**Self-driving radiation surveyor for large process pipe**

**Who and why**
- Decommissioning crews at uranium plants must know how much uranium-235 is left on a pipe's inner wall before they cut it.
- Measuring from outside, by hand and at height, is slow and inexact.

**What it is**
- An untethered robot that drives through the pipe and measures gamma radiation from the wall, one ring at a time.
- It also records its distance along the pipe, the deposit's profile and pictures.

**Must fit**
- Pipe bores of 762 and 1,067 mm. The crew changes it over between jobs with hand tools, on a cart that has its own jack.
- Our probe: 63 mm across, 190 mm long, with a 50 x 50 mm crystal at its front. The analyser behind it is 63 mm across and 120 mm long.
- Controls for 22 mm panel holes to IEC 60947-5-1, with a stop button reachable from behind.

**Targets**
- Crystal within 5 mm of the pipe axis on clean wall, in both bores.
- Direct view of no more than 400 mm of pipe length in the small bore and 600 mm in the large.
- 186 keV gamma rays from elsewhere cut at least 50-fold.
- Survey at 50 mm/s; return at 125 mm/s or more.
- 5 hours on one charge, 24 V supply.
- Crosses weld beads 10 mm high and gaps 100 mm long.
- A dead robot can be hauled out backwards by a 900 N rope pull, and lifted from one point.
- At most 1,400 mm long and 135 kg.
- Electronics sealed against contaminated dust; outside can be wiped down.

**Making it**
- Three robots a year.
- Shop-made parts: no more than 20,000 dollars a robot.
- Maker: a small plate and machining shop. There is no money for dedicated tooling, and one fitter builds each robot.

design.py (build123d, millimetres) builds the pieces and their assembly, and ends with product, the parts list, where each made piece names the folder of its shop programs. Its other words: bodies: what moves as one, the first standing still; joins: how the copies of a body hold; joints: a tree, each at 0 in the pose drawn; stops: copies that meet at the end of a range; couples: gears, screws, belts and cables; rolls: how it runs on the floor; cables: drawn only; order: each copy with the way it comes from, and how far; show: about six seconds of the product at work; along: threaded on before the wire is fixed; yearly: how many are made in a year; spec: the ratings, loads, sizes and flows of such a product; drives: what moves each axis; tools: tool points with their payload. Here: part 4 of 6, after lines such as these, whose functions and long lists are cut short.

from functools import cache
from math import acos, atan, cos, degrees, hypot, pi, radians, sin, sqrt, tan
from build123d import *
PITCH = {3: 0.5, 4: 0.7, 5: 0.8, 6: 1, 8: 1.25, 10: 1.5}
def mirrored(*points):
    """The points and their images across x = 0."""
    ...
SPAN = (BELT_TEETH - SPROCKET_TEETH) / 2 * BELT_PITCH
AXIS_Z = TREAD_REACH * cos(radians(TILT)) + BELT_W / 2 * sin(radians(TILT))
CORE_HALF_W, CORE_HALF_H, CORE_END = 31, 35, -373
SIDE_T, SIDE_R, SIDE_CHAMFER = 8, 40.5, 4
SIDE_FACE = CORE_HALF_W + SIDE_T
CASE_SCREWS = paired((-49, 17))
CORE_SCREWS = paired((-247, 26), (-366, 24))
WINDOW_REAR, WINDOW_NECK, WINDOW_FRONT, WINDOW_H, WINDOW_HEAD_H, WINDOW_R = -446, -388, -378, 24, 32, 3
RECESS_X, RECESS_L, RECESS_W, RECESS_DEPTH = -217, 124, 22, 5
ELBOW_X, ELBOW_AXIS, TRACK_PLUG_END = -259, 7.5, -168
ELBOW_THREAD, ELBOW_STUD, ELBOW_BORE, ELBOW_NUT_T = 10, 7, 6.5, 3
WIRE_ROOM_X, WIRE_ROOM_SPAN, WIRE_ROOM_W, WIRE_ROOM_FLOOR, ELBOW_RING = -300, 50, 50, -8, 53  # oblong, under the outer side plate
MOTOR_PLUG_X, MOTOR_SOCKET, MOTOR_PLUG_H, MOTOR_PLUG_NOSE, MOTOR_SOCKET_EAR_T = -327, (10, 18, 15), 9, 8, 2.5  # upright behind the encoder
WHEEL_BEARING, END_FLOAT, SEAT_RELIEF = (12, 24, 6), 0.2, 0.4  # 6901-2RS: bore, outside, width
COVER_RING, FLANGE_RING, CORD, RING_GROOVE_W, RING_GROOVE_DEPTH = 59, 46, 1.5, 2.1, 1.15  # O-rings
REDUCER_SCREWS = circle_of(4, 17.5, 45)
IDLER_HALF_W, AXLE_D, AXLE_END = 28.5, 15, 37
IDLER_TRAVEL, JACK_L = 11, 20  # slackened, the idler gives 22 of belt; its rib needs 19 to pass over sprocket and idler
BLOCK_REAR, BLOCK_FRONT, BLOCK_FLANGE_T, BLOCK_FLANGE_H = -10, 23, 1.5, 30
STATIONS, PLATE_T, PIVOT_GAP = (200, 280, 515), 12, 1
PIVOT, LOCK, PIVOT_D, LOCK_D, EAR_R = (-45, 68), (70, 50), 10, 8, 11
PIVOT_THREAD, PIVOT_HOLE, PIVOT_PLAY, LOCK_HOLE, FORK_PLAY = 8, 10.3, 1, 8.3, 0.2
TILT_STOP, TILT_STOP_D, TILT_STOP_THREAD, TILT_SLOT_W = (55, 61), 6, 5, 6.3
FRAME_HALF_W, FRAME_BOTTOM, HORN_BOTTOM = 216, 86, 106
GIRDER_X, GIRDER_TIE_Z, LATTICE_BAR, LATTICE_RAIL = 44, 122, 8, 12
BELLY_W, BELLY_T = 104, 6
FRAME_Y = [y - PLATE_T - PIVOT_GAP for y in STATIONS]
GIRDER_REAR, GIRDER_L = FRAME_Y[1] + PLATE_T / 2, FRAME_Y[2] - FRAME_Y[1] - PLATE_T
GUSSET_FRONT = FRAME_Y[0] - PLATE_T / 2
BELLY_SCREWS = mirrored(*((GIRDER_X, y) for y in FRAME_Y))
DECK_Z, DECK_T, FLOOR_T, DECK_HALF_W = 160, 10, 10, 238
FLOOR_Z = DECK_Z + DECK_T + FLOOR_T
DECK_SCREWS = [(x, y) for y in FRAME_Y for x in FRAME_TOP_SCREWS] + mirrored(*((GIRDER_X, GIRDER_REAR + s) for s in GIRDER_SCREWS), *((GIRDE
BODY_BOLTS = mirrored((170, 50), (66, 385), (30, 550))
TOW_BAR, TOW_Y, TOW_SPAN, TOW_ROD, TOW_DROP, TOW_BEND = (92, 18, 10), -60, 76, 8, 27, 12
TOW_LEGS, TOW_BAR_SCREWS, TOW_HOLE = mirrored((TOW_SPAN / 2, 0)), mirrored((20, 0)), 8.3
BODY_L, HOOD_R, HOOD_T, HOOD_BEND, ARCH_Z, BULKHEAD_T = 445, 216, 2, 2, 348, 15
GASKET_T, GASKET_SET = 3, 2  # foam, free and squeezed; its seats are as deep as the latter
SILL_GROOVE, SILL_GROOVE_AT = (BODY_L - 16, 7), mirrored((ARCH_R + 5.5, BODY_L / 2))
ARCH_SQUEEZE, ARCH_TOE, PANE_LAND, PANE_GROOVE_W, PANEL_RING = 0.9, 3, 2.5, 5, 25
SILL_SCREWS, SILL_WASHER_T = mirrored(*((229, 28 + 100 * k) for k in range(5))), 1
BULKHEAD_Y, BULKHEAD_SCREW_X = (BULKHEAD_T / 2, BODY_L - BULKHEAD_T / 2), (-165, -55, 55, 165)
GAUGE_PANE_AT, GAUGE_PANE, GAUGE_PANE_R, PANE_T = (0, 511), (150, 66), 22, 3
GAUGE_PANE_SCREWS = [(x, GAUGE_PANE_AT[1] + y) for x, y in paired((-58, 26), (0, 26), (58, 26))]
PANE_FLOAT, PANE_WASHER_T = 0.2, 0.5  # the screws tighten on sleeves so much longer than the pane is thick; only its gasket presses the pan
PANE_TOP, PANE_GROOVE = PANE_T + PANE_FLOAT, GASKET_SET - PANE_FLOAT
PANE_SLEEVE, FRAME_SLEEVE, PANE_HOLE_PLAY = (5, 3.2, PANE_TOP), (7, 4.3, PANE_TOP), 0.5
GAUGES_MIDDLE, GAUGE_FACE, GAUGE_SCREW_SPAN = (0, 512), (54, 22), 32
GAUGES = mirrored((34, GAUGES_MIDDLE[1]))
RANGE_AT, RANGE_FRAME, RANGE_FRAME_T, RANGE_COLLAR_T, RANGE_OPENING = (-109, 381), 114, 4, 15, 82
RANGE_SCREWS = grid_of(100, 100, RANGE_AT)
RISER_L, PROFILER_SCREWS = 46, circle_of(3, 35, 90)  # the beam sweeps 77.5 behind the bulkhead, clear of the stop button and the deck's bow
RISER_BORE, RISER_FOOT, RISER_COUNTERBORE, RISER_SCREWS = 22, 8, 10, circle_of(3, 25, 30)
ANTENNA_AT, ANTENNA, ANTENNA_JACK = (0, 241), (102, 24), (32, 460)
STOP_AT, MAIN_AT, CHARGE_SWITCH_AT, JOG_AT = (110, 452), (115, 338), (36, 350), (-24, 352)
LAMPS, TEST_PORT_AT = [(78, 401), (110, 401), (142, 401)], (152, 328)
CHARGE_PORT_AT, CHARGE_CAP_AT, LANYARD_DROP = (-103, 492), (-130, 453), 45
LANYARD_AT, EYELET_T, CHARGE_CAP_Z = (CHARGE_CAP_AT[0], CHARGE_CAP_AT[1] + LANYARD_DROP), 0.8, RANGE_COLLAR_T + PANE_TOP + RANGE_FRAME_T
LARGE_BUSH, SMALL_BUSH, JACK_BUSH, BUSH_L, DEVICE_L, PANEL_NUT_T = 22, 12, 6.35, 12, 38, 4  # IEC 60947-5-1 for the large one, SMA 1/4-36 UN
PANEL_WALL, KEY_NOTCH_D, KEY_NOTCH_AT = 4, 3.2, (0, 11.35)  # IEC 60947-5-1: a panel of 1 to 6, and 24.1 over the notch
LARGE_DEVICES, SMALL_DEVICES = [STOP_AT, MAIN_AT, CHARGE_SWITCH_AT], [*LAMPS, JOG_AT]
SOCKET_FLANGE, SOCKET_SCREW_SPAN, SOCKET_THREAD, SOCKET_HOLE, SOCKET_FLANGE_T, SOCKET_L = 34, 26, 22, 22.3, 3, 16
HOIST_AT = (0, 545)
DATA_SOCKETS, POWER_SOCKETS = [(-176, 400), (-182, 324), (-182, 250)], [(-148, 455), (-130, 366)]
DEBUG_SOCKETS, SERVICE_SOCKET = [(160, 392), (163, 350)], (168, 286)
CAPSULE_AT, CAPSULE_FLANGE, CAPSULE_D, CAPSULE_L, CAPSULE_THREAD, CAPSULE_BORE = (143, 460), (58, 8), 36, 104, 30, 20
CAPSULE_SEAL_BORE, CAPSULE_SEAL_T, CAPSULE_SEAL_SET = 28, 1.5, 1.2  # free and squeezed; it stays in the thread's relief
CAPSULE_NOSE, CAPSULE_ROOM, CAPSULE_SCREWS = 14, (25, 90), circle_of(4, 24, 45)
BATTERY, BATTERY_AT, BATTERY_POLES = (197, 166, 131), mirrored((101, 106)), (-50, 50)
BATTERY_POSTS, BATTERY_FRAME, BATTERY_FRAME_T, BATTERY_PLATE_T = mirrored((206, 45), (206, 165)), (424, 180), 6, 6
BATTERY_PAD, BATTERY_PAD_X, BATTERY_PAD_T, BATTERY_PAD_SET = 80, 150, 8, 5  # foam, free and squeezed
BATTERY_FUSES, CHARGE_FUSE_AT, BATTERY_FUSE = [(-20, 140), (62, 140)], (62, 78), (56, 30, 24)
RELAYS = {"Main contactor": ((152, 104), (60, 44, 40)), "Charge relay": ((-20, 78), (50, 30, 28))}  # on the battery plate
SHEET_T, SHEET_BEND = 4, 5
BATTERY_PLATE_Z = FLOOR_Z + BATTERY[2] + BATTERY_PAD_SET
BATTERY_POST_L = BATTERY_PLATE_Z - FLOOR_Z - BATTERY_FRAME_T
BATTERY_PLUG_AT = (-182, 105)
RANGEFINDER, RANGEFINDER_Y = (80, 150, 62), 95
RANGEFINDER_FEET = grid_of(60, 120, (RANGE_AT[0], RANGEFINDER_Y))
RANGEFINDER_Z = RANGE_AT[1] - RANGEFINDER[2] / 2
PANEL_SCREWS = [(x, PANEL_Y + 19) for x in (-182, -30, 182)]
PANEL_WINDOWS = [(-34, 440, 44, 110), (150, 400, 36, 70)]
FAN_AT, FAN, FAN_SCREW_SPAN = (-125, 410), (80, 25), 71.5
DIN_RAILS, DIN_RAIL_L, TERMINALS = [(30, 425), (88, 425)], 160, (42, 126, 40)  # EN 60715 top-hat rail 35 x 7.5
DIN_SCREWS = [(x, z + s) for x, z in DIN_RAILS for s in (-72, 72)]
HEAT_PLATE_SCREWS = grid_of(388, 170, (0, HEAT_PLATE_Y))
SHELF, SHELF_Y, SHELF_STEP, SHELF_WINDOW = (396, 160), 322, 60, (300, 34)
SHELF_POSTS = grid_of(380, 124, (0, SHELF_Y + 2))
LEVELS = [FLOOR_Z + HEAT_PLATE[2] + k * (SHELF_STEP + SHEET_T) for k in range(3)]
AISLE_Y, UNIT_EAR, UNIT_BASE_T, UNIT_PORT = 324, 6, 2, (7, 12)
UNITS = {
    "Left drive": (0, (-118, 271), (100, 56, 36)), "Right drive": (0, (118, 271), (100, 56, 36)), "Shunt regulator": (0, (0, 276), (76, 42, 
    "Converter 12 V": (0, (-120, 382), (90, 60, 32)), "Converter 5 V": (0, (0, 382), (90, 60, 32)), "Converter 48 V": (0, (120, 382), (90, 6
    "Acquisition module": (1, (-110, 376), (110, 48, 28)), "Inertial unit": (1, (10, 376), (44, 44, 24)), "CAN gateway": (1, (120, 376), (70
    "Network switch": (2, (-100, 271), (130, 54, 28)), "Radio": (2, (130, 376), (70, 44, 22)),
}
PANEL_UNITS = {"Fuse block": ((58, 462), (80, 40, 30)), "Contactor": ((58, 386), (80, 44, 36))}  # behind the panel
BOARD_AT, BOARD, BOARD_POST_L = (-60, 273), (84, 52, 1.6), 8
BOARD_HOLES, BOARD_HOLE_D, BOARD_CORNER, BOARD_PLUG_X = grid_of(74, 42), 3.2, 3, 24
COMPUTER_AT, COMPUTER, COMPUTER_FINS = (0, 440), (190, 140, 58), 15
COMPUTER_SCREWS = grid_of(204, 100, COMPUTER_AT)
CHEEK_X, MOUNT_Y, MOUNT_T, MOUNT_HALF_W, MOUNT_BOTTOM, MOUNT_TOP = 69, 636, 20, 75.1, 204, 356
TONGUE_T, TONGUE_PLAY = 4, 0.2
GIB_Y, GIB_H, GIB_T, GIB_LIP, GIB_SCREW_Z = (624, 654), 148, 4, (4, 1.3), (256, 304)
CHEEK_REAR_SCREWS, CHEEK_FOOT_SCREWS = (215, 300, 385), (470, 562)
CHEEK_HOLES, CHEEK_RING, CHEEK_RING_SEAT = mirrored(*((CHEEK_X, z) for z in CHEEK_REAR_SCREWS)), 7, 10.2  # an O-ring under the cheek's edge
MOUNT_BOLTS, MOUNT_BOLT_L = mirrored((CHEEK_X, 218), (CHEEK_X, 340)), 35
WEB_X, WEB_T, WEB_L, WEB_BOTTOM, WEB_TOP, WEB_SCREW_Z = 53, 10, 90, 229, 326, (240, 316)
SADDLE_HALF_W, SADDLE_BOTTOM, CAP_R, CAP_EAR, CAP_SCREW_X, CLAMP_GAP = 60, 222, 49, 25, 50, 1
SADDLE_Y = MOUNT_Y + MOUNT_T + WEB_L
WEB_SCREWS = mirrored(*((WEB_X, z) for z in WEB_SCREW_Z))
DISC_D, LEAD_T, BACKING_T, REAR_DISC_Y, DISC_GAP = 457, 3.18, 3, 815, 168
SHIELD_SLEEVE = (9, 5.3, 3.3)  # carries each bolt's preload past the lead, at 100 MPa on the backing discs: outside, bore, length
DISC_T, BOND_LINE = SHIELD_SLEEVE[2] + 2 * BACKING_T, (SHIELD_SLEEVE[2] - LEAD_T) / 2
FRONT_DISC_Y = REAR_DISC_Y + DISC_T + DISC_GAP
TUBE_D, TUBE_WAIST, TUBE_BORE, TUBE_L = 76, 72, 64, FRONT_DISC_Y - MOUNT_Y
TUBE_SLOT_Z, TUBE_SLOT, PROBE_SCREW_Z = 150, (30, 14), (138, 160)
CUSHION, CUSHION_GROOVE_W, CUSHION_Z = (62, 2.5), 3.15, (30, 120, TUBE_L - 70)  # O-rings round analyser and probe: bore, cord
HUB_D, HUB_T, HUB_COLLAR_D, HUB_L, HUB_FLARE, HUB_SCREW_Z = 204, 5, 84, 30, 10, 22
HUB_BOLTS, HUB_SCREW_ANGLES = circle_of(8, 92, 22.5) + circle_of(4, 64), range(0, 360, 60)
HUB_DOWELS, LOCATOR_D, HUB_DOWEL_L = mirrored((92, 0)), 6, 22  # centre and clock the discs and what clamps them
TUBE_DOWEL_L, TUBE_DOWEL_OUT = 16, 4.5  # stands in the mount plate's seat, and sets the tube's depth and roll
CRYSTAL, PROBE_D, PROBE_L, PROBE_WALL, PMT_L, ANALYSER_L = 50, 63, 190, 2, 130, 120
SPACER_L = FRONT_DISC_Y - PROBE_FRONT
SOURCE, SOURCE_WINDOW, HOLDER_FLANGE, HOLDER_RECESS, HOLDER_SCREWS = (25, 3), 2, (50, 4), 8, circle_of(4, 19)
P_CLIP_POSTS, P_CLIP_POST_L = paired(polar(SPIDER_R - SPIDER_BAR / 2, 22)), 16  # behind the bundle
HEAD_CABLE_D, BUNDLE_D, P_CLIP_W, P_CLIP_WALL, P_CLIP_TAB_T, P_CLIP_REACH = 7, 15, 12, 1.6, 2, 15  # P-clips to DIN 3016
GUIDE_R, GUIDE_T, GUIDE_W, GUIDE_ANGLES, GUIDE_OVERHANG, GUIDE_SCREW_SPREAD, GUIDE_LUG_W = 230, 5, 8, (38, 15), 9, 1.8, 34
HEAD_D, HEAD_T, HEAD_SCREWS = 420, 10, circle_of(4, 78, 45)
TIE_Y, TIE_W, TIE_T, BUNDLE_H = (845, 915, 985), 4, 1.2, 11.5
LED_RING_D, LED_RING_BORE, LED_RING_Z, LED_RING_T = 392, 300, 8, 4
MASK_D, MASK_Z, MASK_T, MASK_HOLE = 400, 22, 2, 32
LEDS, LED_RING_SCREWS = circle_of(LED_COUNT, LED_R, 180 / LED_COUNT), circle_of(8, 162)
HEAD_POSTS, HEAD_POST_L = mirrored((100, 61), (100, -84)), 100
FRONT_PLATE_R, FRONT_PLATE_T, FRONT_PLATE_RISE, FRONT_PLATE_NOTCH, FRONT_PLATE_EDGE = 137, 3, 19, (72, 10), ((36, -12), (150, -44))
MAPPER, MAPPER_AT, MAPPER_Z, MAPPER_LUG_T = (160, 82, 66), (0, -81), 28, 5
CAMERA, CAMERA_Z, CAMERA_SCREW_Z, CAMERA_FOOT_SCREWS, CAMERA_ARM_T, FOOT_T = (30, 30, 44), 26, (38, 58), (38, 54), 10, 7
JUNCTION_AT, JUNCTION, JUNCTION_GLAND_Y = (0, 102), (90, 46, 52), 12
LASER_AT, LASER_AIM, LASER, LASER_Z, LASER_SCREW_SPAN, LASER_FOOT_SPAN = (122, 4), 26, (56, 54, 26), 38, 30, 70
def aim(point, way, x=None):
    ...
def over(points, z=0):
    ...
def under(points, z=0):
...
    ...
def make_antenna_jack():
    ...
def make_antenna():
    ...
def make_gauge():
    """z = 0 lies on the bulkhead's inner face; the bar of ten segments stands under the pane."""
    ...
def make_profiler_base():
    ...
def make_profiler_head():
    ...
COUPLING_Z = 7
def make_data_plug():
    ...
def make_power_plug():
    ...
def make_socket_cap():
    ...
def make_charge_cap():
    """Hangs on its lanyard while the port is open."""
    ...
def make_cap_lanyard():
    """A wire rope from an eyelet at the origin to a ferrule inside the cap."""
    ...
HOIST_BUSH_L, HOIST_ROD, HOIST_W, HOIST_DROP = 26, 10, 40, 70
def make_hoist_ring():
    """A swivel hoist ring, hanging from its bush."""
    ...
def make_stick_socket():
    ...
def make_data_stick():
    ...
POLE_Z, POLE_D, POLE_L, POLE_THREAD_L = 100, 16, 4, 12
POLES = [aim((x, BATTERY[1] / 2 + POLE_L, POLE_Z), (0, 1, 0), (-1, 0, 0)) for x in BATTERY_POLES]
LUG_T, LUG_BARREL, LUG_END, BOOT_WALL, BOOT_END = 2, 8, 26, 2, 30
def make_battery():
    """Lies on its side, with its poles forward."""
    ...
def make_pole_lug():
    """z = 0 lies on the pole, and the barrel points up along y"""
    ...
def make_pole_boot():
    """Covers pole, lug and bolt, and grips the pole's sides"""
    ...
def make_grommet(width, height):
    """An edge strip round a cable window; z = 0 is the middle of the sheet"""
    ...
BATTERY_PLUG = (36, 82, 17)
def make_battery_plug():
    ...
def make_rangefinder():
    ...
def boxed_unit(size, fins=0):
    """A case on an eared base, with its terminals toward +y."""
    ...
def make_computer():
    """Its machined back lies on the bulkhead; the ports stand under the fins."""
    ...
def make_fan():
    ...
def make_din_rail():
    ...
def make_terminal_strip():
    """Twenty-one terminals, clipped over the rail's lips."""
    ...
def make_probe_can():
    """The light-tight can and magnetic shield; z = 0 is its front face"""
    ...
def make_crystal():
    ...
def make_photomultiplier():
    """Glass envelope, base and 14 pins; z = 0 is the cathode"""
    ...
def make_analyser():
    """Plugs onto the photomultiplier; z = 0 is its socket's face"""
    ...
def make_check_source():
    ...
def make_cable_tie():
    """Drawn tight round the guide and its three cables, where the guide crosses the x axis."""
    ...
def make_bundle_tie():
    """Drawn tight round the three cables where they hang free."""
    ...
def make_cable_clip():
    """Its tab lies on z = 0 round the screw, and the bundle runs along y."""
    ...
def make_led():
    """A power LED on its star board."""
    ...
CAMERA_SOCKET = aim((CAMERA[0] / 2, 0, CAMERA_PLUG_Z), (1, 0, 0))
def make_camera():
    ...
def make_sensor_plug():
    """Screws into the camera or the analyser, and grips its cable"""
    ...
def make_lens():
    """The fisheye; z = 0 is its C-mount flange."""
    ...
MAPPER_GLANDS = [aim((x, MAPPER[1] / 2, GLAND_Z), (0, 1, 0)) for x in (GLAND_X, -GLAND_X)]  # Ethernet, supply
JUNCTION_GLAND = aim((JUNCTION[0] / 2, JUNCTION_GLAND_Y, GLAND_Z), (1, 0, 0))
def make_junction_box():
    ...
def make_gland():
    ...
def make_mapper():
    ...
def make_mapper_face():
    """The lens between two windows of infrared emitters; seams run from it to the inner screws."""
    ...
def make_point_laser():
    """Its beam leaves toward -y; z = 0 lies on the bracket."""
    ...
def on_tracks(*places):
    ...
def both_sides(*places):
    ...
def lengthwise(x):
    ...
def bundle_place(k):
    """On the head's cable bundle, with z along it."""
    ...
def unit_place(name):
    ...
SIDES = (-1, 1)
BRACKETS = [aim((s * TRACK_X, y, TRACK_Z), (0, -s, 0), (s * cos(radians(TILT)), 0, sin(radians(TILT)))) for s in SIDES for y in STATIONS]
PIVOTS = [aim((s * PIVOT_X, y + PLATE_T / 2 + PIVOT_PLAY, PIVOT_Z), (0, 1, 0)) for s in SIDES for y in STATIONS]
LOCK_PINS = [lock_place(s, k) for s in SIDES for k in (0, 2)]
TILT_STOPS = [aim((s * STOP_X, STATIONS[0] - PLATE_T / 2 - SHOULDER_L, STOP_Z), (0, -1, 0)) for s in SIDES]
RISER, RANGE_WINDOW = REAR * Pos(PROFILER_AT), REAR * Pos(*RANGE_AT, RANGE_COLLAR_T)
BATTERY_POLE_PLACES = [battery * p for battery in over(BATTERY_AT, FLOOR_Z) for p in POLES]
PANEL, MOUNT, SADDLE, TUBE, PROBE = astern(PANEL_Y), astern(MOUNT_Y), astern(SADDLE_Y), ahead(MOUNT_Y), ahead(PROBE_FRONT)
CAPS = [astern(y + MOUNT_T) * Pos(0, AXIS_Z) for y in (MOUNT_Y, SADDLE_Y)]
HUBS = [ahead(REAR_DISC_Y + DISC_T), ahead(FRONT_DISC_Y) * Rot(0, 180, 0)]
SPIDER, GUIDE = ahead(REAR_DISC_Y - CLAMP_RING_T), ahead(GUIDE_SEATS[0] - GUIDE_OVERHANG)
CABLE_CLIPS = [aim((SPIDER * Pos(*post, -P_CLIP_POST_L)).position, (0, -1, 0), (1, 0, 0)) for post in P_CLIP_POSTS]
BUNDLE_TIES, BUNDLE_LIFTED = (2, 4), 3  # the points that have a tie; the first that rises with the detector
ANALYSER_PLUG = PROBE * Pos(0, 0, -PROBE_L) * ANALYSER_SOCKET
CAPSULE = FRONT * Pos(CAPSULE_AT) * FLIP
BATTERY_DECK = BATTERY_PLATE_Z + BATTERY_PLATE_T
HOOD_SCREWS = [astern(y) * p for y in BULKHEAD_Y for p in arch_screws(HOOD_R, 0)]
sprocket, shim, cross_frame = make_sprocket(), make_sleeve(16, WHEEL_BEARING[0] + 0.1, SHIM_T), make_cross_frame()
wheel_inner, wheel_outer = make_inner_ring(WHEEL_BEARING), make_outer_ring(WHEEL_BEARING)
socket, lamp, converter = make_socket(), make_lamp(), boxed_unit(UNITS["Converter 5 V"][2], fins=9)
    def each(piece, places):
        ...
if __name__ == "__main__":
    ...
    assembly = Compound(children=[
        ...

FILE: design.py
        *each(wheel_inner, both_sides(Pos(-SPAN, 0, IDLER_HALF_W - WHEEL_BEARING[2]))),  # Idler bearing inner
        *each(wheel_outer, both_sides(Pos(-SPAN, 0, IDLER_HALF_W - WHEEL_BEARING[2]))),  # Idler bearing outer
        *each(shim, both_sides(Pos(-SPAN, 0, IDLER_HALF_W))),  # Idler shim
        *each(make_tension_block(), both_sides(Pos(-SPAN, 0, CORE_HALF_W))),  # Tension block
        *each(make_hex_screw(4, JACK_L), both_sides(aim((WINDOW_FRONT - JACK_HEAD, 0, CORE_HALF_W + SIDE_T / 2), (1, 0, 0), (0, 1, 0)))),  # Jack screw
        *each(make_nut(4, 7, 3.2), both_sides(aim((BLOCK_FRONT - SPAN, 0, CORE_HALF_W + SIDE_T / 2), (1, 0, 0), (0, 1, 0)))),  # Jack nut
        *each(make_belt(), TRACKS),  # Belt
        *each(make_elbow_o_ring(), on_tracks(Pos(0, 0, CORE_HALF_W - RING_GROOVE_DEPTH / 2))),  # Elbow O-ring
        *each(make_outer_side_plate(), on_tracks(Pos(0, 0, CORE_HALF_W))),  # Outer side plate
        *each(make_inner_side_plate(), on_tracks(FLIP * Pos(0, 0, CORE_HALF_W))),  # Inner side plate
        *each(make_flat_screw(5, 16), both_sides(*over(CASE_SCREWS + CORE_SCREWS, SIDE_FACE))),  # Side screw
        *each(make_track_elbow(), on_tracks(Pos(ELBOW_X, 0, SIDE_FACE - RECESS_DEPTH))),  # Track elbow
        *each(make_nut(ELBOW_THREAD, 13, ELBOW_NUT_T), on_tracks(Pos(ELBOW_X, 0, CORE_HALF_W) * FLIP)),  # Elbow nut
        *each(make_motor_socket(), on_tracks(Pos(MOTOR_PLUG_X, 0, WIRE_ROOM_FLOOR))),  # Motor socket
        *each(make_cap_screw(3, 8), on_tracks(*over(MOTOR_SOCKET_SCREWS, WIRE_ROOM_FLOOR + MOTOR_SOCKET_EAR_T))),  # Ear screw
        *each(make_motor_plug(), on_tracks(Pos(MOTOR_PLUG_X, 0, WIRE_ROOM_FLOOR))),  # Motor plug
        *each(make_track_plug(), on_tracks(Pos(0, 0, SIDE_FACE - RECESS_DEPTH + ELBOW_AXIS) * lengthwise(ELBOW_X + 28))),  # Track plug
        *each(make_tilt_bracket(), BRACKETS[0:2] + BRACKETS[3:5]),  # Tilt bracket
        *each(make_front_bracket(), BRACKETS[2::3]),  # Front bracket
        *each(make_button_screw(5, 20), [b * p for b in BRACKETS for p in leg_screws()]),  # Bracket screw
        *each(make_shoulder_screw(PIVOT_D, PIVOT_THREAD, PLATE_T), PIVOTS),  # Pivot bolt
        *each(make_shoulder_screw(TILT_STOP_D, TILT_STOP_THREAD, TILT_STOP_THREAD_L), TILT_STOPS),  # Tilt stop
        *each(make_sleeve(20, PIVOT_D + 0.5, PIVOT_GAP), [p * Pos(0, 0, -SHOULDER_L) for p in PIVOTS]),  # Pivot washer
        *each(make_lock_pin(), LOCK_PINS),  # Lock pin
        *each(make_lock_bail(), LOCK_PINS),  # Lock bail
        *each(cross_frame, [astern(y) for y in FRAME_Y]),  # Cross frame
        *each(make_girder(), [abeam(s * GIRDER_X, GIRDER_REAR, FRAME_BOTTOM) for s in SIDES]),  # Girder
        *each(make_tail_gusset(), [abeam(s * GIRDER_X, GUSSET_FRONT, FRAME_BOTTOM) * Rot(0, 180, 0) for s in SIDES]),  # Tail gusset
        *each(make_cap_screw(6, 25), [aim((s * GIRDER_X, y + way * PLATE_T / 2, GIRDER_TIE_Z), (0, way, 0)) for y, way in zip(FRAME_Y, (1, -1, 1)) for s in SIDES]),  # Girder screw
        Pos(0, 0, FRAME_BOTTOM - BELLY_T) * make_belly_plate(),  # Belly plate-1
        *each(make_flat_screw(5, 16), under(BELLY_SCREWS, FRAME_BOTTOM - BELLY_T)),  # Belly screw
        Pos(0, 0, DECK_Z) * make_deck(),  # Deck-1
        *each(make_flat_screw(6, 20), over(DECK_SCREWS, DECK_Z + DECK_T)),  # Deck screw
        Pos(0, TOW_Y, DECK_Z + DECK_T) * make_tow_bar(),  # Tow bar-1
        *each(make_flat_screw(5, 16), over(shifted(TOW_BAR_SCREWS, (0, TOW_Y)), DECK_Z + DECK_T + TOW_BAR[2])),  # Tow bar screw
        Pos(0, TOW_Y, DECK_Z + DECK_T) * make_tow_loop(),  # Tow loop-1
        *each(make_flat_screw(4, 16), over(shifted(TOW_LEGS, (0, TOW_Y)), DECK_Z + DECK_T + TOW_BAR[2])),  # Tow screw
        *each(make_sleeve(16, 8.4, 1.6), under(BODY_BOLTS, DECK_Z)),  # Body washer
        *each(make_cap_screw(8, 20), under(BODY_BOLTS, DECK_Z - 1.6)),  # Body bolt
        Pos(0, 0, FLOOR_Z - FLOOR_T) * make_floor_plate(),  # Floor plate-1
        REAR * make_rear_bulkhead(),  # Rear bulkhead-1
        FRONT * make_front_bulkhead(),  # Front bulkhead-1
        *each(make_flat_screw(5, 20), under([(x, y) for y in BULKHEAD_Y for x in BULKHEAD_SCREW_X], FLOOR_Z - FLOOR_T)),  # Bulkhead screw
        FRONT * make_hood(),  # Hood-1
        *each(make_arch_gasket(), [astern(BULKHEAD_T), astern(BODY_L - BULKHEAD_T + GASKET_T)]),  # Arch gasket
        *each(make_sill_gasket(), [p * Rot(0, 0, 90) for p in over(SILL_GROOVE_AT, FLOOR_Z - GASKET_SET)]),  # Sill gasket
        *each(make_button_screw(5, 10), HOOD_SCREWS),  # Hood screw
        *each(make_sleeve(10, 5.3, SILL_WASHER_T), over(SILL_SCREWS, FLOOR_Z + HOOD_T)),  # Sill washer
        *each(make_button_screw(5, 12), over(SILL_SCREWS, FLOOR_Z + HOOD_T + SILL_WASHER_T)),  # Sill screw
        *each(make_o_ring(PANEL_RING), within(REAR, over(REAR_RINGS, -RING_GROOVE_DEPTH / 2)) + within(FRONT, over(FRONT_RINGS, RING_GROOVE_DEPTH / 2)) + [RISER * Pos(0, 0, RISER_L - RING_GROOVE_DEPTH / 2)]),  # Panel O-ring
        REAR * Pos(*GAUGES_MIDDLE, -PANE_GROOVE) * make_gauge_gasket(),  # Gauge gasket-1
        *each(make_range_gasket(), [REAR * Pos(*RANGE_AT, -GASKET_SET), RANGE_WINDOW * Pos(0, 0, -PANE_GROOVE)]),  # Range gasket
        REAR * Pos(*GAUGE_PANE_AT, PANE_FLOAT) * make_gauge_pane(),  # Gauge pane-1
        *each(make_sleeve(*PANE_SLEEVE), within(REAR, over(GAUGE_PANE_SCREWS))),  # Pane sleeve
        *each(make_sleeve(7, 3.2, PANE_WASHER_T), within(REAR, over(GAUGE_PANE_SCREWS, PANE_TOP))),  # Pane washer
        *each(make_button_screw(3, 10), within(REAR, over(GAUGE_PANE_SCREWS, PANE_TOP + PANE_WASHER_T))),  # Pane screw
        *each(make_gauge(), within(REAR, over(GAUGES, -BULKHEAD_T))),  # Battery gauge
        *each(make_button_screw(3, 10), within(REAR, under(GAUGE_SCREWS, -BULKHEAD_T - 3))),  # Gauge screw
        REAR * Pos(RANGE_AT) * make_range_collar(),  # Range collar-1
        RANGE_WINDOW * Pos(0, 0, PANE_FLOAT) * make_range_pane(),  # Range pane-1
        *each(make_sleeve(*FRAME_SLEEVE), within(REAR, over(RANGE_SCREWS, RANGE_COLLAR_T))),  # Frame sleeve
        RANGE_WINDOW * Pos(0, 0, PANE_TOP) * make_range_frame(),  # Range frame-1
        *each(make_flat_screw(4, 30), within(REAR, over(RANGE_SCREWS, RANGE_COLLAR_T + PANE_TOP + RANGE_FRAME_T))),  # Frame screw
        RISER * make_profiler_riser(),  # Profiler riser-1
        *each(make_cap_screw(5, 16), within(RISER, over(RISER_SCREWS, RISER_FOOT))),  # Riser screw
        RISER * Pos(0, 0, RISER_L) * make_profiler_base(),  # Profiler base-1
        RISER * Pos(0, 0, RISER_L) * make_profiler_head(),  # Profiler head-1
        *each(make_button_screw(3, 12), within(RISER, over(PROFILER_SCREWS, RISER_L + 5))),  # Profiler screw
        REAR * Pos(TEST_PORT_AT) * make_button_screw(4, 10),  # Test port screw-1
        REAR * Pos(ANTENNA_AT) * make_antenna(),  # Antenna-1
        REAR * Pos(ANTENNA_JACK) * make_antenna_jack(),  # Antenna jack-1
        REAR * Pos(*ANTENNA_JACK, -PANEL_WALL) * FLIP * make_nut(JACK_BUSH, 8, PANEL_NUT_T),  # Jack panel nut-1
        REAR * Pos(STOP_AT) * make_stop_button(),  # Stop button-1
        REAR * Pos(MAIN_AT) * make_main_switch(),  # Main switch-1
        REAR * Pos(CHARGE_SWITCH_AT) * make_charge_switch(),  # Charge switch-1
        *each(make_nut(LARGE_BUSH, 27, PANEL_NUT_T), within(REAR, under(LARGE_DEVICES, -PANEL_WALL))),  # Large panel nut
        REAR * Pos(LAMPS[0]) * lamp,  # Red lamp-1
        REAR * Pos(LAMPS[1]) * lamp,  # Green lamp-1
        REAR * Pos(LAMPS[2]) * lamp,  # Yellow lamp-1
        REAR * Pos(JOG_AT) * make_jog_switch(),  # Jog switch-1
        *each(make_nut(SMALL_BUSH, 15, PANEL_NUT_T), within(REAR, under(SMALL_DEVICES, -PANEL_WALL))),  # Small panel nut
        REAR * Pos(CHARGE_PORT_AT) * socket,  # Charge port-1
        *each(make_button_screw(3, 10), within(REAR, over(CHARGE_PORT_SCREWS, SOCKET_FLANGE_T))),  # Port screw
        REAR * Pos(*CHARGE_CAP_AT, CHARGE_CAP_Z) * make_charge_cap(),  # Charge cap-1
        REAR * Pos(LANYARD_AT) * make_cap_lanyard(),  # Cap lanyard-1
        REAR * Pos(*LANYARD_AT, EYELET_T) * make_button_screw(3, 6),  # Lanyard screw-1
        *each(socket, within(FRONT, under(DATA_SOCKETS + [SERVICE_SOCKET]))),  # Data socket
        *each(socket, within(FRONT, under(POWER_SOCKETS + DEBUG_SOCKETS))),  # Power socket
        *each(make_button_screw(3, 10), within(FRONT, under(SOCKET_SCREWS, -SOCKET_FLANGE_T))),  # Socket screw
        *each(make_data_plug(), within(FRONT, under(DATA_SOCKETS))),  # Data plug
        *each(make_power_plug(), within(FRONT, under(POWER_SOCKETS))),  # Power plug
        *each(make_socket_cap(), within(FRONT, under(DEBUG_SOCKETS))),  # Debug cap
        FRONT * Pos(SERVICE_SOCKET) * FLIP * make_socket_cap(),  # Service cap-1
        CAPSULE * make_capsule_base(),  # Capsule base-1
        *each(make_button_screw(4, 16), within(CAPSULE, over(CAPSULE_SCREWS, CAPSULE_FLANGE[1]))),  # Capsule screw
        CAPSULE * make_stick_socket(),  # Stick socket-1
        CAPSULE * Pos(0, 0, CAPSULE_FLANGE[1] + CAPSULE_NOSE) * make_data_stick(),  # Data stick-1
        CAPSULE * Pos(0, 0, CAPSULE_FLANGE[1]) * make_sleeve(CAPSULE_D, CAPSULE_SEAL_BORE, CAPSULE_SEAL_T),  # Capsule seal-1
        CAPSULE * Pos(0, 0, CAPSULE_FLANGE[1] + CAPSULE_SEAL_SET) * make_capsule_cap(),  # Capsule cap-1
        ahead(BODY_L) * Pos(0, HOIST_AT[1] - AXIS_Z) * make_hoist_ring(),  # Hoist ring-1
        FRONT * Pos(*HOIST_AT, -HOIST_BUSH_L) * FLIP * make_cap_screw(10, 40),  # Hoist bolt-1
        *each(make_battery(), over(BATTERY_AT, FLOOR_Z)),  # Battery
        *each(make_pole_lug(), BATTERY_POLE_PLACES),  # Pole lug
        *each(make_hex_screw(6, 12), [p * Pos(0, 0, LUG_T) for p in BATTERY_POLE_PLACES]),  # Pole bolt
        *each(make_pole_boot(), BATTERY_POLE_PLACES[0::2]),  # Plus boot
        *each(make_pole_boot(), BATTERY_POLE_PLACES[1::2]),  # Minus boot
        *each(make_battery_pad(), over(mirrored((BATTERY_PAD_X, BATTERY_AT[0][1])), BATTERY_PLATE_Z - (BATTERY_PAD_T + BATTERY_PAD_SET) / 2)),  # Battery pad
        Pos(0, 0, FLOOR_Z) * make_battery_frame(),  # Battery frame-1
        *each(make_standoff(5, BATTERY_POST_L, 14, 8), over(BATTERY_POSTS, FLOOR_Z + BATTERY_FRAME_T)),  # Battery post
        Pos(0, 0, BATTERY_PLATE_Z) * make_battery_plate(),  # Battery plate-1
        *each(make_button_screw(5, 12), over(BATTERY_POSTS, BATTERY_DECK)),  # Battery screw
        Pos(*BATTERY_PLUG_AT, BATTERY_DECK) * make_battery_plug(),  # Battery plug-1
        *each(make_button_screw(3, 20), over(BATTERY_PLUG_SCREWS, BATTERY_DECK + BATTERY_PLUG[2])),  # Plug screw
        *each(boxed_unit(BATTERY_FUSE), over(BATTERY_FUSES, BATTERY_DECK)),  # Battery fuse
        Pos(*CHARGE_FUSE_AT, BATTERY_DECK) * boxed_unit(BATTERY_FUSE),  # Charge fuse-1
        *each(make_button_screw(4, 8), over(FUSE_SCREWS, BATTERY_DECK + UNIT_BASE_T)),  # Fuse screw
        Pos(*RELAYS["Main contactor"][0], BATTERY_DECK) * boxed_unit(RELAYS["Main contactor"][1]),  # Main contactor-1
        Pos(*RELAYS["Charge relay"][0], BATTERY_DECK) * boxed_unit(RELAYS["Charge relay"][1]),  # Charge relay-1
        *each(make_button_screw(4, 8), over(RELAY_SCREWS, BATTERY_DECK + UNIT_BASE_T)),  # Relay screw
        Pos(RANGE_AT[0], RANGEFINDER_Y, RANGEFINDER_Z) * make_rangefinder(),  # Rangefinder-1
        *each(make_sleeve(10, 4.3, RANGEFINDER_Z - BATTERY_DECK), over(RANGEFINDER_FEET, BATTERY_DECK)),  # Rangefinder spacer
        *each(make_flat_screw(4, 40), under(RANGEFINDER_FEET, BATTERY_PLATE_Z)),  # Rangefinder screw
        Pos(0, 0, FLOOR_Z) * make_heat_plate(),  # Heat plate-1
        *each(make_cap_screw(5, 12), over(HEAT_PLATE_SCREWS, LEVELS[0])),  # Heat plate screw
        *each(boxed_unit(UNITS["Left drive"][2]), [unit_place("Left drive"), unit_place("Right drive")]),  # Servo drive
        unit_place("Shunt regulator") * boxed_unit(UNITS["Shunt regulator"][2], fins=7),  # Shunt regulator-1
        unit_place("Converter 5 V") * converter,  # Converter 5 V-1
        unit_place("Converter 12 V") * converter,  # Converter 12 V-1
        unit_place("Converter 48 V") * converter,  # Converter 48 V-1
        unit_place("Acquisition module") * boxed_unit(UNITS["Acquisition module"][2]),  # Acquisition module-1
        unit_place("Inertial unit") * boxed_unit(UNITS["Inertial unit"][2]),  # Inertial unit-1
        unit_place("CAN gateway") * boxed_unit(UNITS["CAN gateway"][2]),  # CAN gateway-1
        unit_place("Network switch") * boxed_unit(UNITS["Network switch"][2]),  # Network switch-1
        unit_place("Radio") * boxed_unit(UNITS["Radio"][2]),  # Radio-1
        *each(make_button_screw(4, 6), [p for k, z in enumerate(LEVELS) for p in over(unit_screws(k), z + UNIT_BASE_T)]),  # Unit screw
        *each(make_standoff(4, SHELF_STEP, 5, 7), over(SHELF_POSTS, LEVELS[0])),  # Lower post
        Pos(0, 0, LEVELS[1] - SHEET_T) * make_lower_shelf(),  # Lower shelf-1
        *each(make_standoff(4, SHELF_STEP, 10, 7), over(SHELF_POSTS, LEVELS[1])),  # Upper post
        Pos(0, 0, LEVELS[2] - SHEET_T) * make_upper_shelf(),  # Upper shelf-1
        *each(make_button_screw(4, 10), over(SHELF_POSTS, LEVELS[2])),  # Shelf screw
        *each(make_grommet(*SHELF_WINDOW), [Pos(0, AISLE_Y, z - SHEET_T / 2) for z in LEVELS[1:]]),  # Shelf grommet
        *each(make_standoff(3, BOARD_POST_L, 5, 5.5), over(shifted(BOARD_HOLES, BOARD_AT), LEVELS[1])),  # Board post
        Pos(*BOARD_AT, LEVELS[1] + BOARD_POST_L) * make_led_driver_board(),  # LED driver board-1
        *each(make_button_screw(3, 6), over(shifted(BOARD_HOLES, BOARD_AT), LEVELS[1] + BOARD_POST_L + BOARD[2])),  # Board screw

        PANEL * make_terminal_panel(),  # Terminal panel-1
        PANEL * Pos(*PANEL_WINDOWS[0][:2], -SHEET_T / 2) * make_grommet(*PANEL_WINDOWS[0][2:]),  # Middle grommet-1
        PANEL * Pos(*PANEL_WINDOWS[1][:2], -SHEET_T / 2) * make_grommet(*PANEL_WINDOWS[1][2:]),  # Side grommet-1
        *each(make_button_screw(5, 10), over(PANEL_SCREWS, FLOOR_Z + SHEET_T)),  # Panel screw
        PANEL * Pos(*FAN_AT, -SHEET_T) * FLIP * make_fan(),  # Fan-1
        *each(make_button_screw(4, 30), within(PANEL, under(FAN_SCREWS, -SHEET_T - FAN[1]))),  # Fan screw
        *each(make_din_rail(), within(PANEL, under(DIN_RAILS, -SHEET_T))),  # Terminal rail
        *each(make_button_screw(4, 6), within(PANEL, under(DIN_SCREWS, -SHEET_T - 1))),  # Terminal rail screw
        *each(make_terminal_strip(), within(PANEL, under(DIN_RAILS, -SHEET_T))),  # Terminal strip
        PANEL * Pos(PANEL_UNITS["Fuse block"][0]) * boxed_unit(PANEL_UNITS["Fuse block"][1], fins=6),  # Fuse block-1
        PANEL * Pos(PANEL_UNITS["Contactor"][0]) * boxed_unit(PANEL_UNITS["Contactor"][1]),  # Contactor-1
        *each(make_button_screw(4, 6), within(PANEL, over(PANEL_UNIT_SCREWS, UNIT_BASE_T))),  # Panel unit screw
        FRONT * Pos(*COMPUTER_AT, BULKHEAD_T) * make_computer(),  # Computer-1
        *each(make_cap_screw(4, 10), within(FRONT, over(COMPUTER_SCREWS, BULKHEAD_T + 3))),  # Computer screw
        abeam(-CHEEK_X) * make_left_cheek(),  # Left cheek-1
        abeam(CHEEK_X) * make_right_cheek(),  # Right cheek-1
        *each(make_flat_screw(6, 25), within(FRONT, over(CHEEK_HOLES, BULKHEAD_T))),  # Cheek screw
        *each(make_o_ring(CHEEK_RING), within(FRONT, over(CHEEK_HOLES, RING_GROOVE_DEPTH / 2))),  # Cheek O-ring
        *each(make_flat_screw(6, 20), under(mirrored(*((CHEEK_X, y) for y in CHEEK_FOOT_SCREWS)), FLOOR_Z - FLOOR_T)),  # Cheek foot screw
        MOUNT * make_mount_plate(),  # Mount plate-1
        MOUNT * TUBE_DOWEL * Pos(0, 0, TUBE_DOWEL_OUT - TUBE_DOWEL_L) * make_dowel(LOCATOR_D, TUBE_DOWEL_L),  # Tube dowel-1
        *each(make_cap_screw(6, MOUNT_BOLT_L), within(MOUNT, under(MOUNT_BOLTS, -MOUNT_T))),  # Mount bolt
        *each(make_gib(), [aim((s * MOUNT_HALF_W, MOUNT_Y, sum(GIB_SCREW_Z) / 2), (s, 0, 0), (0, 1, 0)) for s in SIDES]),  # Gib
        *each(make_flat_screw(4, 12), within(MOUNT, gib_screws(MOUNT_HALF_W + GIB_T))),  # Gib screw
        *each(make_mount_web(), [abeam(s * WEB_X, SADDLE_Y - WEB_L / 2) for s in SIDES]),  # Mount web
        *each(make_flat_screw(5, 35), within(MOUNT, over(WEB_SCREWS, TONGUE_T))),  # Web screw
        SADDLE * make_saddle(),  # Saddle-1
        *each(make_button_screw(5, 30), within(SADDLE, under(WEB_SCREWS, -MOUNT_T))),  # Saddle screw
        *each(make_clamp_cap(), CAPS),  # Clamp cap
        *each(make_cap_screw(6, 40), [cap * p for cap in CAPS for p in cap_screws(CAP_EAR, MOUNT_T / 2)]),  # Clamp screw
        TUBE * make_support_tube(),  # Support tube-1
        *each(make_o_ring(*CUSHION), [TUBE * Pos(0, 0, z) for z in CUSHION_Z]),  # Probe O-ring
        *each(make_hub_flange(), HUBS),  # Hub flange
        *each(make_button_screw(4, 10), [hub * p for hub in HUBS for p in radial(HUB_COLLAR_D / 2, HUB_SCREW_ANGLES, HUB_SCREW_Z)]),  # Collar screw
        *each(make_dowel(LOCATOR_D, HUB_DOWEL_L), [hub * p for hub in HUBS for p in over(HUB_DOWELS, HUB_T - HUB_DOWEL_L)]),  # Hub dowel
        *each(make_sleeve(*SHIELD_SLEEVE), [hub * p for hub in HUBS for p in over(HUB_BOLTS, BACKING_T - DISC_T)]),  # Shield sleeve
        *each(make_button_screw(5, 30), within(HUBS[0], over(HUB_BOLTS, HUB_T))),  # Spider bolt
        *each(make_nut(5, 8, 4.7), within(SPIDER, under(HUB_BOLTS))),  # Spider nut
        *each(make_button_screw(5, 20), within(HUBS[1], over(HUB_BOLTS, HUB_T))),  # Hub bolt
        *each(make_rear_backing_disc(), [ahead(REAR_DISC_Y + s) for s in (0, DISC_T - BACKING_T)]),  # Rear backing disc
        ahead(REAR_DISC_Y + BACKING_T + BOND_LINE) * lead_disc(TUBE_D + 0.5),  # Rear lead disc-1
        *each(make_front_backing_disc(), [ahead(FRONT_DISC_Y + s) for s in (0, DISC_T - BACKING_T)]),  # Front backing disc
        ahead(FRONT_DISC_Y + BACKING_T + BOND_LINE) * lead_disc(0),  # Front lead disc-1
        SPIDER * make_cable_spider(),  # Cable spider-1
        *each(make_standoff(5, P_CLIP_POST_L, 7, 8), within(SPIDER, under(P_CLIP_POSTS))),  # Clip post
        *each(make_cable_clip(), CABLE_CLIPS),  # Cable clip
        *each(make_button_screw(5, 10), [clip * Pos(0, 0, P_CLIP_TAB_T) for clip in CABLE_CLIPS]),  # Clip screw
        *each(make_bundle_tie(), [bundle_place(k) for k in BUNDLE_TIES]),  # Bundle tie
        ahead(FRONT_DISC_Y + DISC_T) * make_clamp_ring(),  # Clamp ring-1
        GUIDE * make_cable_guide(),  # Cable guide-1
        *each(make_button_screw(4, 12), within(GUIDE, guide_holes(GUIDE_R + GUIDE_T))),  # Guide screw
        *each(make_cable_tie(), [ahead(y) * Rot(0, 0, guide_angle(y)) for y in TIE_Y]),  # Cable tie
        PROBE * make_probe_can(),  # Probe can-1
        PROBE * Pos(0, 0, -PROBE_WALL) * make_crystal(),  # Crystal-1
        PROBE * Pos(0, 0, -PROBE_WALL - CRYSTAL) * make_photomultiplier(),  # Photomultiplier-1
        PROBE * Pos(0, 0, -PROBE_L) * make_analyser(),  # Analyser-1
        *each(make_set_screw(6, 8), [TUBE * radial(PROBE_D / 2 + 8, [90], z)[0] for z in PROBE_SCREW_Z]),  # Probe screw
        PROBE * make_spacer(),  # Spacer-1
        PROBE * Pos(0, 0, SOURCE_WINDOW) * make_check_source(),  # Check source-1
        PROBE * make_source_holder(),  # Source holder-1
        *each(make_cap_screw(3, 12), within(PROBE, over(HOLDER_SCREWS, SPACER_L - HOLDER_RECESS + HOLDER_FLANGE[1]))),  # Holder screw
        HEAD * make_head_plate(),  # Head plate-1
        *each(make_flat_screw(5, 16), within(HEAD, over(HEAD_SCREWS))),  # Head screw
        *each(make_sleeve(8, 4.3, LED_RING_Z), within(HEAD, over(LED_RING_SCREWS))),  # Ring spacer
        HEAD * Pos(0, 0, LED_RING_Z) * make_led_ring(),  # LED ring-1
        *each(make_led(), within(HEAD, over(LEDS, LED_RING_Z + LED_RING_T))),  # LED
        *each(make_sleeve(8, 4.3, MASK_Z - LED_RING_Z - LED_RING_T), within(HEAD, over(LED_RING_SCREWS, LED_RING_Z + LED_RING_T))),  # Mask spacer
        HEAD * Pos(0, 0, MASK_Z) * make_led_mask(),  # LED mask-1
        *each(make_button_screw(4, 30), within(HEAD, over(LED_RING_SCREWS, MASK_Z + MASK_T))),  # Mask screw
        HEAD * make_camera_bracket(),  # Camera bracket-1
        HEAD * make_camera(),  # Camera-1
        HEAD * Pos(0, 0, CAMERA_Z + CAMERA[2]) * make_lens(),  # Fisheye lens-1
        *each(make_sensor_plug(), [HEAD * CAMERA_SOCKET, ANALYSER_PLUG]),  # Sensor plug
        *each(make_cap_screw(3, 16), within(HEAD, camera_screws(CAMERA[1] / 2 + CAMERA_ARM_T))),  # Camera screw
        *each(make_laser_bracket(), within(HEAD, LASER_FRAMES)),  # Laser bracket
        *each(make_cap_screw(4, 16), within(HEAD, over([(0, y) for y in CAMERA_FOOT_SCREWS], FOOT_T) + [f * p for f in LASER_FRAMES for p in over(LASER_FOOT_SCREWS, FOOT_T)])),  # Foot screw
        *each(make_point_laser(), [HEAD * f * LASER_SEAT for f in LASER_FRAMES]),  # Point laser
        *each(make_button_screw(4, 35), [HEAD * f * p for f in LASER_FRAMES for p in laser_screws(LASER[2])]),  # Laser screw
        HEAD * Pos(*MAPPER_AT, MAPPER_Z) * make_mapper(),  # Mapper-1
        HEAD * Pos(*MAPPER_AT, MAPPER_Z + MAPPER[2] - 10) * make_mapper_face(),  # Mapper face-1
        *each(make_gland(), within(HEAD, [*within(Pos(*MAPPER_AT, MAPPER_Z), MAPPER_GLANDS), Pos(JUNCTION_AT) * JUNCTION_GLAND])),  # Cable gland
        *each(make_sleeve(10, 4.3, MAPPER_Z), within(HEAD, over(MAPPER_SCREWS))),  # Mapper spacer
        *each(make_cap_screw(4, 40), within(HEAD, over(MAPPER_SCREWS, MAPPER_Z + MAPPER_LUG_T))),  # Mapper screw
        HEAD * Pos(JUNCTION_AT) * make_junction_box(),  # Junction box-1
        *each(make_button_screw(4, 10), within(HEAD, over(ears(JUNCTION_AT, JUNCTION), UNIT_BASE_T))),  # Junction screw
        *each(make_standoff(6, HEAD_POST_L, 9), within(HEAD, over(HEAD_POSTS))),  # Head post
        HEAD * Pos(0, 0, HEAD_POST_L) * make_front_plate(),  # Front plate-1
        *each(make_button_screw(6, 12), within(HEAD, over(HEAD_POSTS[:2], HEAD_POST_L + FRONT_PLATE_T) + over(HEAD_POSTS[2:], HEAD_POST_L))),  # Post screw
    ])


# ---------------------------------------------------------------- product
AL, AL_SHEET, STAINLESS = "aluminium 6061-T6", "aluminium 5052-H32", "stainless steel 303"
BLACK, BRIGHT = "#222224 anodised aluminium", "aluminium"
MADE = {
    (AL, BLACK): [
        "Track core", "Gear case", "Gear cover", "Motor flange", "Idler", "Tilt bracket", "Front bracket", "Cross frame", "Girder", "Tail gusset", "Belly plate", "Deck", "Floor plate",
        "Rear bulkhead", "Front bulkhead", "Capsule base", "Capsule cap", "Left cheek", "Right cheek", "Mount plate", "Saddle", "Clamp cap", "Mount web", "Support tube", "Hub flange",
        "Clamp ring", "Cable spider", "Head plate", "LED ring", "LED mask", "Camera bracket", "Laser bracket", "Profiler riser", "Range collar",
    ],
    (AL, BRIGHT): ["Tow bar", "Heat plate", "Battery plate", "Battery frame", "Lower shelf", "Upper shelf", "Rear backing disc", "Front backing disc", "Source holder", "Bearing ring"],
    (AL, "#48262c anodised aluminium"): ["Range frame"],
    (AL, "white paint"): ["Front plate"],
    ("aluminium 7075-T6", "#55565a anodised aluminium"): ["Sprocket"],
    (AL_SHEET, "black paint"): ["Hood"],
    (AL_SHEET, BRIGHT): ["Terminal panel"],
    (STAINLESS, "stainless steel"): ["Idler axle", "Pinion cartridge"],
    ("stainless steel 420", "stainless steel"): ["Sprocket shaft", "Tow loop"],
    ("alloy steel 42CrMo4", "steel"): ["Pinion shaft"],
    ("stainless steel 304", "stainless steel"): ["Outer side plate", "Inner side plate", "Cartridge shim"],
    ("brass C360", "brass"): ["Tension block"],
    ("acetal (POM)", "black plastic"): ["Slide rail", "Gib"],
    ("acetal (POM)", "white plastic"): ["Spacer"],
    ("ABS", "black plastic"): ["Cable guide"],
    ("acrylic", "clear"): ["Gauge pane"],
    ("acrylic", "#862a3e plastic"): ["Range pane"],
    ("foam", "black rubber"): ["Arch gasket", "Sill gasket", "Gauge gasket", "Range gasket", "Battery pad"],  # closed-cell EPDM
    ("FR4", "green"): ["LED driver board"],
}
# Screws and pivot bolts go in with medium thread locker; those whose holes pass through the floor or a bulkhead, with thread sealant.
# The ten screws through the acrylic panes go in dry, since both would craze it; their threads are blind, and they are tight on steel sleeves.
STANDARD = {
    "ISO10642 M3x10": ["Rail screw"], "ISO10642 M4x12": ["Ring screw", "Gib screw"], "ISO10642 M4x30": ["Frame screw"], "ISO10642 M4x40": ["Rangefinder screw"],
    "ISO10642 M5x16": ["Side screw", "Belly screw", "Head screw", "Tow bar screw"], "ISO10642 M5x20": ["Bulkhead screw"], "ISO10642 M4x16": ["Tow screw"], "ISO10642 M5x35": ["Web screw"],
    "ISO10642 M6x20": ["Deck screw", "Cheek foot screw"], "ISO10642 M6x25": ["Cheek screw"],
    "ISO4762 M3x8": ["Ear screw"], "ISO4762 M3x10": ["Cartridge screw"], "ISO4762 M3x12": ["Holder screw"], "ISO4762 M3x16": ["Camera screw"], "ISO4762 M4x10": ["Computer screw"],
    "ISO4762 M4x16": ["Foot screw"], "ISO4762 M4x20": ["Reducer screw"], "ISO4762 M5x16": ["Riser screw"], "ISO4762 M4x40": ["Mapper screw"], "ISO4762 M5x80": ["Tie screw"], "ISO4762 M5x12": ["Heat plate screw"],
    "ISO4762 M6x25": ["Girder screw"], "ISO4762 M6x35": ["Mount bolt"], "ISO4762 M6x40": ["Clamp screw"], "ISO4762 M8x20": ["Body bolt"], "ISO4762 M10x40": ["Hoist bolt"],
    "ISO7380 M3x6": ["Board screw", "Lanyard screw"], "ISO7380 M3x10": ["Pane screw", "Gauge screw", "Port screw", "Socket screw"], "ISO7380 M3x12": ["Profiler screw"], "ISO7380 M3x20": ["Plug screw"],
    "ISO7380 M4x6": ["Unit screw", "Terminal rail screw", "Panel unit screw"], "ISO7380 M4x8": ["Fuse screw", "Relay screw"], "ISO7380 M4x10": ["Shelf screw", "Junction screw", "Collar screw", "Test port screw"], "ISO7380 M4x12": ["Guide screw"],
    "ISO7380 M4x16": ["Capsule screw"], "ISO7380 M4x30": ["Fan screw", "Mask screw"], "ISO7380 M4x35": ["Laser screw"],
    "ISO7380 M5x10": ["Panel screw", "Hood screw", "Clip screw"], "ISO7380 M5x12": ["Battery screw", "Sill screw"], "ISO7380 M6x12": ["Post screw"],
    "ISO7380 M5x20": ["Bracket screw", "Hub bolt"], "ISO7380 M5x30": ["Saddle screw", "Spider bolt"],
    "ISO4017 M4x20": ["Jack screw"], "ISO4017 M6x12": ["Pole bolt"], "ISO4032 M4": ["Jack nut"], "ISO4032 M5": ["Spider nut"], "ISO7089 M3": ["Pane washer"], "ISO7089 M5": ["Sill washer"], "ISO7089 M8": ["Body washer"],
    "ISO2338 4x20": ["Flange dowel"], "ISO2338 5x10": ["Side dowel"], "ISO2338 6x16": ["Tube dowel"], "ISO2338 6x22": ["Hub dowel"],
    "BEARING 6901": ["Sprocket bearing inner", "Sprocket bearing outer", "Idler bearing inner", "Idler bearing outer"],
}
BLACKENED = ["Hood screw", "Pane screw", "Pane washer", "Clip screw", "Frame screw", "Port screw", "Profiler screw", "Hoist bolt", "Mask screw", "Post screw", "Bracket screw", "Foot screw", "Clamp screw"]


def thread(male, d, pitch, start, end, at=(0, 0)):
    return {"male": male, "d": d, "pitch": pitch, "from": [*at, start], "to": [*at, end]}


def port_thread(place, d, pitch, depth):
    """The thread of a hole that goes in at a place."""
    return {"male": False, "d": d, "pitch": pitch, "from": list(place.position), "to": list((place * Pos(0, 0, -depth)).position)}


def bought(name, material, finish, grams, *threads):
    return {"bought": name, "material": material, "finish": finish, "grams": grams, **({"threads": list(threads)} if threads else {})}


def standoff(size, length, stud, material, grams):
    return bought(f"standoff M{size} x {length}, male-female", material, material, grams, thread(True, size, PITCH[size], 0, -stud), thread(False, size, PITCH[size], length, length - min(3 * size, length - 1)))


def spacer(d, length, grams):
    return bought(f"spacer sleeve {d} x 4.3 x {length}", "aluminium", BRIGHT, grams)


def steel_sleeve(size, grams):
    return bought("spacer sleeve {} x {} x {}".format(*size), STAINLESS, "stainless steel", grams)


DOUBLE_ROW = "double-row ball bearing 3000-2RS, 10 x 26 x 12"
GEARMOTOR = "brushed DC motor 24 V 90 W with planetary reducer 81:1 and 500-line encoder"
PROFILER, PROBE_UNIT, MAPPER_UNIT = "spinning triangulation profiler 5 V 2 W with its motor and driver, Ethernet", "NaI(Tl) scintillation probe 50 x 50", "time-of-flight mapper 24 V 15 W"
LARGE_THREAD, SMALL_THREAD = thread(True, LARGE_BUSH, 1.5, 0, -BUSH_L), thread(True, SMALL_BUSH, 1, 0, -BUSH_L)
SMA_PITCH = round(25.4 / 36, 3)
SOCKET_MALE, SOCKET_FEMALE = thread(True, SOCKET_THREAD, 1, SOCKET_L, 5), thread(False, SOCKET_THREAD, 1, COUPLING_Z, SOCKET_L)
BOUGHT = {
    "Cover O-ring": {"bought": f"ORING {COVER_RING}x{CORD}", "material": "rubber NBR"},
    "Flange O-ring": {"bought": f"ORING {FLANGE_RING}x{CORD}", "material": "rubber NBR"},
    "Elbow O-ring": bought("O-ring 85 x 1.5, laid oblong", "rubber NBR", "black rubber", 0.6),
    "Panel O-ring": {"bought": f"ORING {PANEL_RING}x{CORD}", "material": "rubber NBR"},
    "Cheek O-ring": {"bought": f"ORING {CHEEK_RING}x{CORD}", "material": "rubber NBR"},
    "Probe O-ring": {"bought": "ORING {}x{}".format(*CUSHION), "material": "rubber NBR"},
    "Probe screw": bought("set screw M6 x 8 with a nylon tip", "stainless steel 304", "stainless steel", 1.2, thread(True, 6, 1, 0, -8)),
    "Cover clip": {**bought("single-turn retaining ring for a 64 bore", "stainless spring steel 301", "stainless steel", 5), "flexible": True},
    "Capsule seal": bought("flat sealing ring 28 x 36 x 1.5", "rubber EPDM", "black rubber", 0.7),
    "Pinion bearing inner": bought(DOUBLE_ROW, "bearing steel 100Cr6", "steel", 9),
    "Pinion bearing outer": bought(DOUBLE_ROW, "bearing steel 100Cr6", "steel", 19),
    "Wheel pin": bought("coiled spring pin ISO 8748 4 x 24", "spring steel", "blackened steel", 1.9),
    "Pinion pin": bought("coiled spring pin ISO 8748 4 x 16", "spring steel", "blackened steel", 1.3),
    "Shaft seal": bought("rotary shaft seal 18 x 24 x 3", "rubber NBR", "black rubber", 1),
    "Bevel wheel": bought("straight bevel gear, module 1.5, 40 teeth, hardened", "case-hardening steel 16MnCr5", "steel", 125),
    "Bevel pinion": bought("straight bevel gear, module 1.5, 16 teeth, hardened", "case-hardening steel 16MnCr5", "steel", 27),
    "Clutch key": bought("parallel key DIN 6885 4 x 4 x 22", "steel C45", "steel", 2.7),
    "Sprocket shim": bought("shim ring 12 x 16 x 1", "stainless steel 304", "stainless steel", 0.7),  # chosen at assembly: the outer one sets the backlash, the inner one the end float
    "Idler shim": bought("shim ring 12 x 16 x 1", "stainless steel 304", "stainless steel", 0.7),
    "Clutch": bought("slip clutch 15 N m with jaw coupling, keyed bores 12", "steel C45", "blackened steel", 290),
    "Reducer case": bought(GEARMOTOR, "steel C45", "steel", 260, *(thread(False, 4, 0.7, 0, -10, p) for p in REDUCER_SCREWS)),
    "Reducer output": bought(GEARMOTOR, "steel C45", "steel", 200),
    "Motor stator": bought(GEARMOTOR, "steel C45", "blackened steel", 250),
    "Motor rotor": bought(GEARMOTOR, "copper", "copper", 90),
    "Encoder": bought(GEARMOTOR, "PBT-GF30", "black plastic", 15),
    "Encoder disc": bought(GEARMOTOR, "stainless steel 304", "stainless steel", 2),
    "Belt": bought("track belt, 116 teeth L pitch, 60 wide: polyurethane on steel cords, nylon-faced teeth and guide rib, rubber cleats", "TPU", "#2c2c2e rubber", 760),
    "Track elbow": bought("bulkhead elbow connector with its face seal, 8 poles 10 A", "brass C360", "brass", 75, thread(True, ELBOW_THREAD, 1, 0, -ELBOW_STUD)),
    "Elbow nut": bought("panel nut M10 x 1", "brass C360", "brass", 2, thread(False, ELBOW_THREAD, 1, 0, ELBOW_NUT_T)),
    "Motor socket": bought("keyed socket with mounting ears, 8 poles 10 A", "PA6 V0", "white plastic", 4),
    "Motor plug": bought("keyed cable plug, 8 poles 10 A", "PA6 V0", "white plastic", 4),
    "Track plug": bought("moulded cable plug, 8 poles 10 A", "PA6", "black plastic", 20),
    "Pivot bolt": bought("socket-head shoulder screw 10 x 14, M8", "stainless steel 304", "blackened steel", 20, thread(True, PIVOT_THREAD, PITCH[PIVOT_THREAD], -SHOULDER_L, -SHOULDER_L - PLATE_T)),
    "Tilt stop": bought("socket-head shoulder screw 6 x 14, M5", "stainless steel 304", "blackened steel", 7, thread(True, TILT_STOP_THREAD, PITCH[TILT_STOP_THREAD], -SHOULDER_L, -SHOULDER_L - TILT_STOP_THREAD_L)),
    "Pivot washer": bought("self-adhesive thrust washer 10.5 x 20 x 1", "PA6", "black plastic", 1),
    "Lock pin": bought("wire-lock pin 8 x 48 with its spring clip", "stainless steel 304", "stainless steel", 28),
    "Lock bail": {**bought("wire-lock pin 8 x 48 with its spring clip", "stainless spring steel 301", "stainless steel", 9), "flexible": True},
    "Battery gauge": bought("battery gauge 24 V, ten blue segments", "PC", "#3c64ff plastic", 35),
    "Profiler base": bought(PROFILER, "ABS", "black plastic", 110),
    "Profiler head": bought(PROFILER, "ABS", "#20202a plastic", 80),
    "Antenna": bought("puck antenna 2.4 GHz, M6 stud", "ASA", "white plastic", 120, thread(True, 6, 1, 0, -7)),
    "Antenna jack": bought("sealed SMA bulkhead jack", "brass C360", "nickel", 8, thread(True, JACK_BUSH, SMA_PITCH, 0, -BUSH_L)),
    "Jack panel nut": bought("panel nut 1/4-36 UNS", "brass C360", "nickel", 1, thread(False, JACK_BUSH, SMA_PITCH, 0, PANEL_NUT_T)),
    "Stop button": bought("sealed mushroom stop button 22 mm, two break contacts 24 V 6 A", "PA6", "#d8283c plastic", 70, LARGE_THREAD),
    "Main switch": bought("sealed latching power button 22 mm, 24 V 6 A", "PA6", "#d8283c plastic", 60, LARGE_THREAD),
    "Charge switch": bought("sealed selector switch 22 mm, one make and one break contact 24 V 6 A", "PA6", "black plastic", 45, LARGE_THREAD),
    "Large panel nut": bought("panel nut M22 x 1.5", "brass C360", "nickel", 8, thread(False, LARGE_BUSH, 1.5, 0, PANEL_NUT_T)),
    "Red lamp": bought("sealed red panel lamp 24 V 0.5 W", "PC", "#ff3040 plastic", 10, SMALL_THREAD),
    "Green lamp": bought("sealed green panel lamp 24 V 0.5 W", "PC", "#4a7a52 plastic", 10, SMALL_THREAD),
    "Yellow lamp": bought("sealed yellow panel lamp 24 V 0.5 W", "PC", "#c8a848 plastic", 10, SMALL_THREAD),
    "Jog switch": bought("booted jog switch 24 V 5 A", "PA6", "#b83c30 plastic", 25, SMALL_THREAD),
    "Small panel nut": bought("panel nut M12 x 1", "brass C360", "nickel", 3, thread(False, SMALL_BUSH, 1, 0, PANEL_NUT_T)),
    "Charge port": bought("flanged charging socket 30 V 25 A with a pilot pin", "PA6-GF30", "black plastic", 30),
    "Charge cap": bought("dust cap on a lanyard", "aluminium", BRIGHT, 25),
    "Cap lanyard": {**bought("dust cap on a lanyard", "stainless steel 304", "stainless steel", 1), "flexible": True},
    "Data socket": bought("flanged sealed Ethernet socket", "zinc", "nickel", 50, SOCKET_MALE),
    "Power socket": bought("flanged circular socket, 16 poles 13 A", "PA6-GF30", "black plastic", 30, SOCKET_MALE),
    "Data plug": bought("sealed Ethernet plug", "zinc", "nickel", 75, SOCKET_FEMALE),
    "Power plug": bought("circular plug with boot, 16 poles 13 A", "PA6-GF30", "black plastic", 55, SOCKET_FEMALE),
    "Debug cap": bought("socket cap, plastic", "PA6", "black plastic", 10, SOCKET_FEMALE),
    "Service cap": bought("socket cap, metal", "zinc", "nickel", 40, SOCKET_FEMALE),
    "Stick socket": bought("USB socket insert", "PBT-GF30", "black plastic", 9),
    "Data stick": bought("USB data stick", "ABS", "black plastic", 8),
    "Hoist ring": bought("swivel hoist ring M10, 450 kg", "alloy steel 42CrMo4", "blackened steel", 240),
    "Battery": bought("LiFeMgPO4 battery 24 V 20 Ah with protection, management and thermistor", "ABS", "#9ccb3b plastic", 6400, *(port_thread(p, 6, 1, POLE_THREAD_L) for p in POLES)),
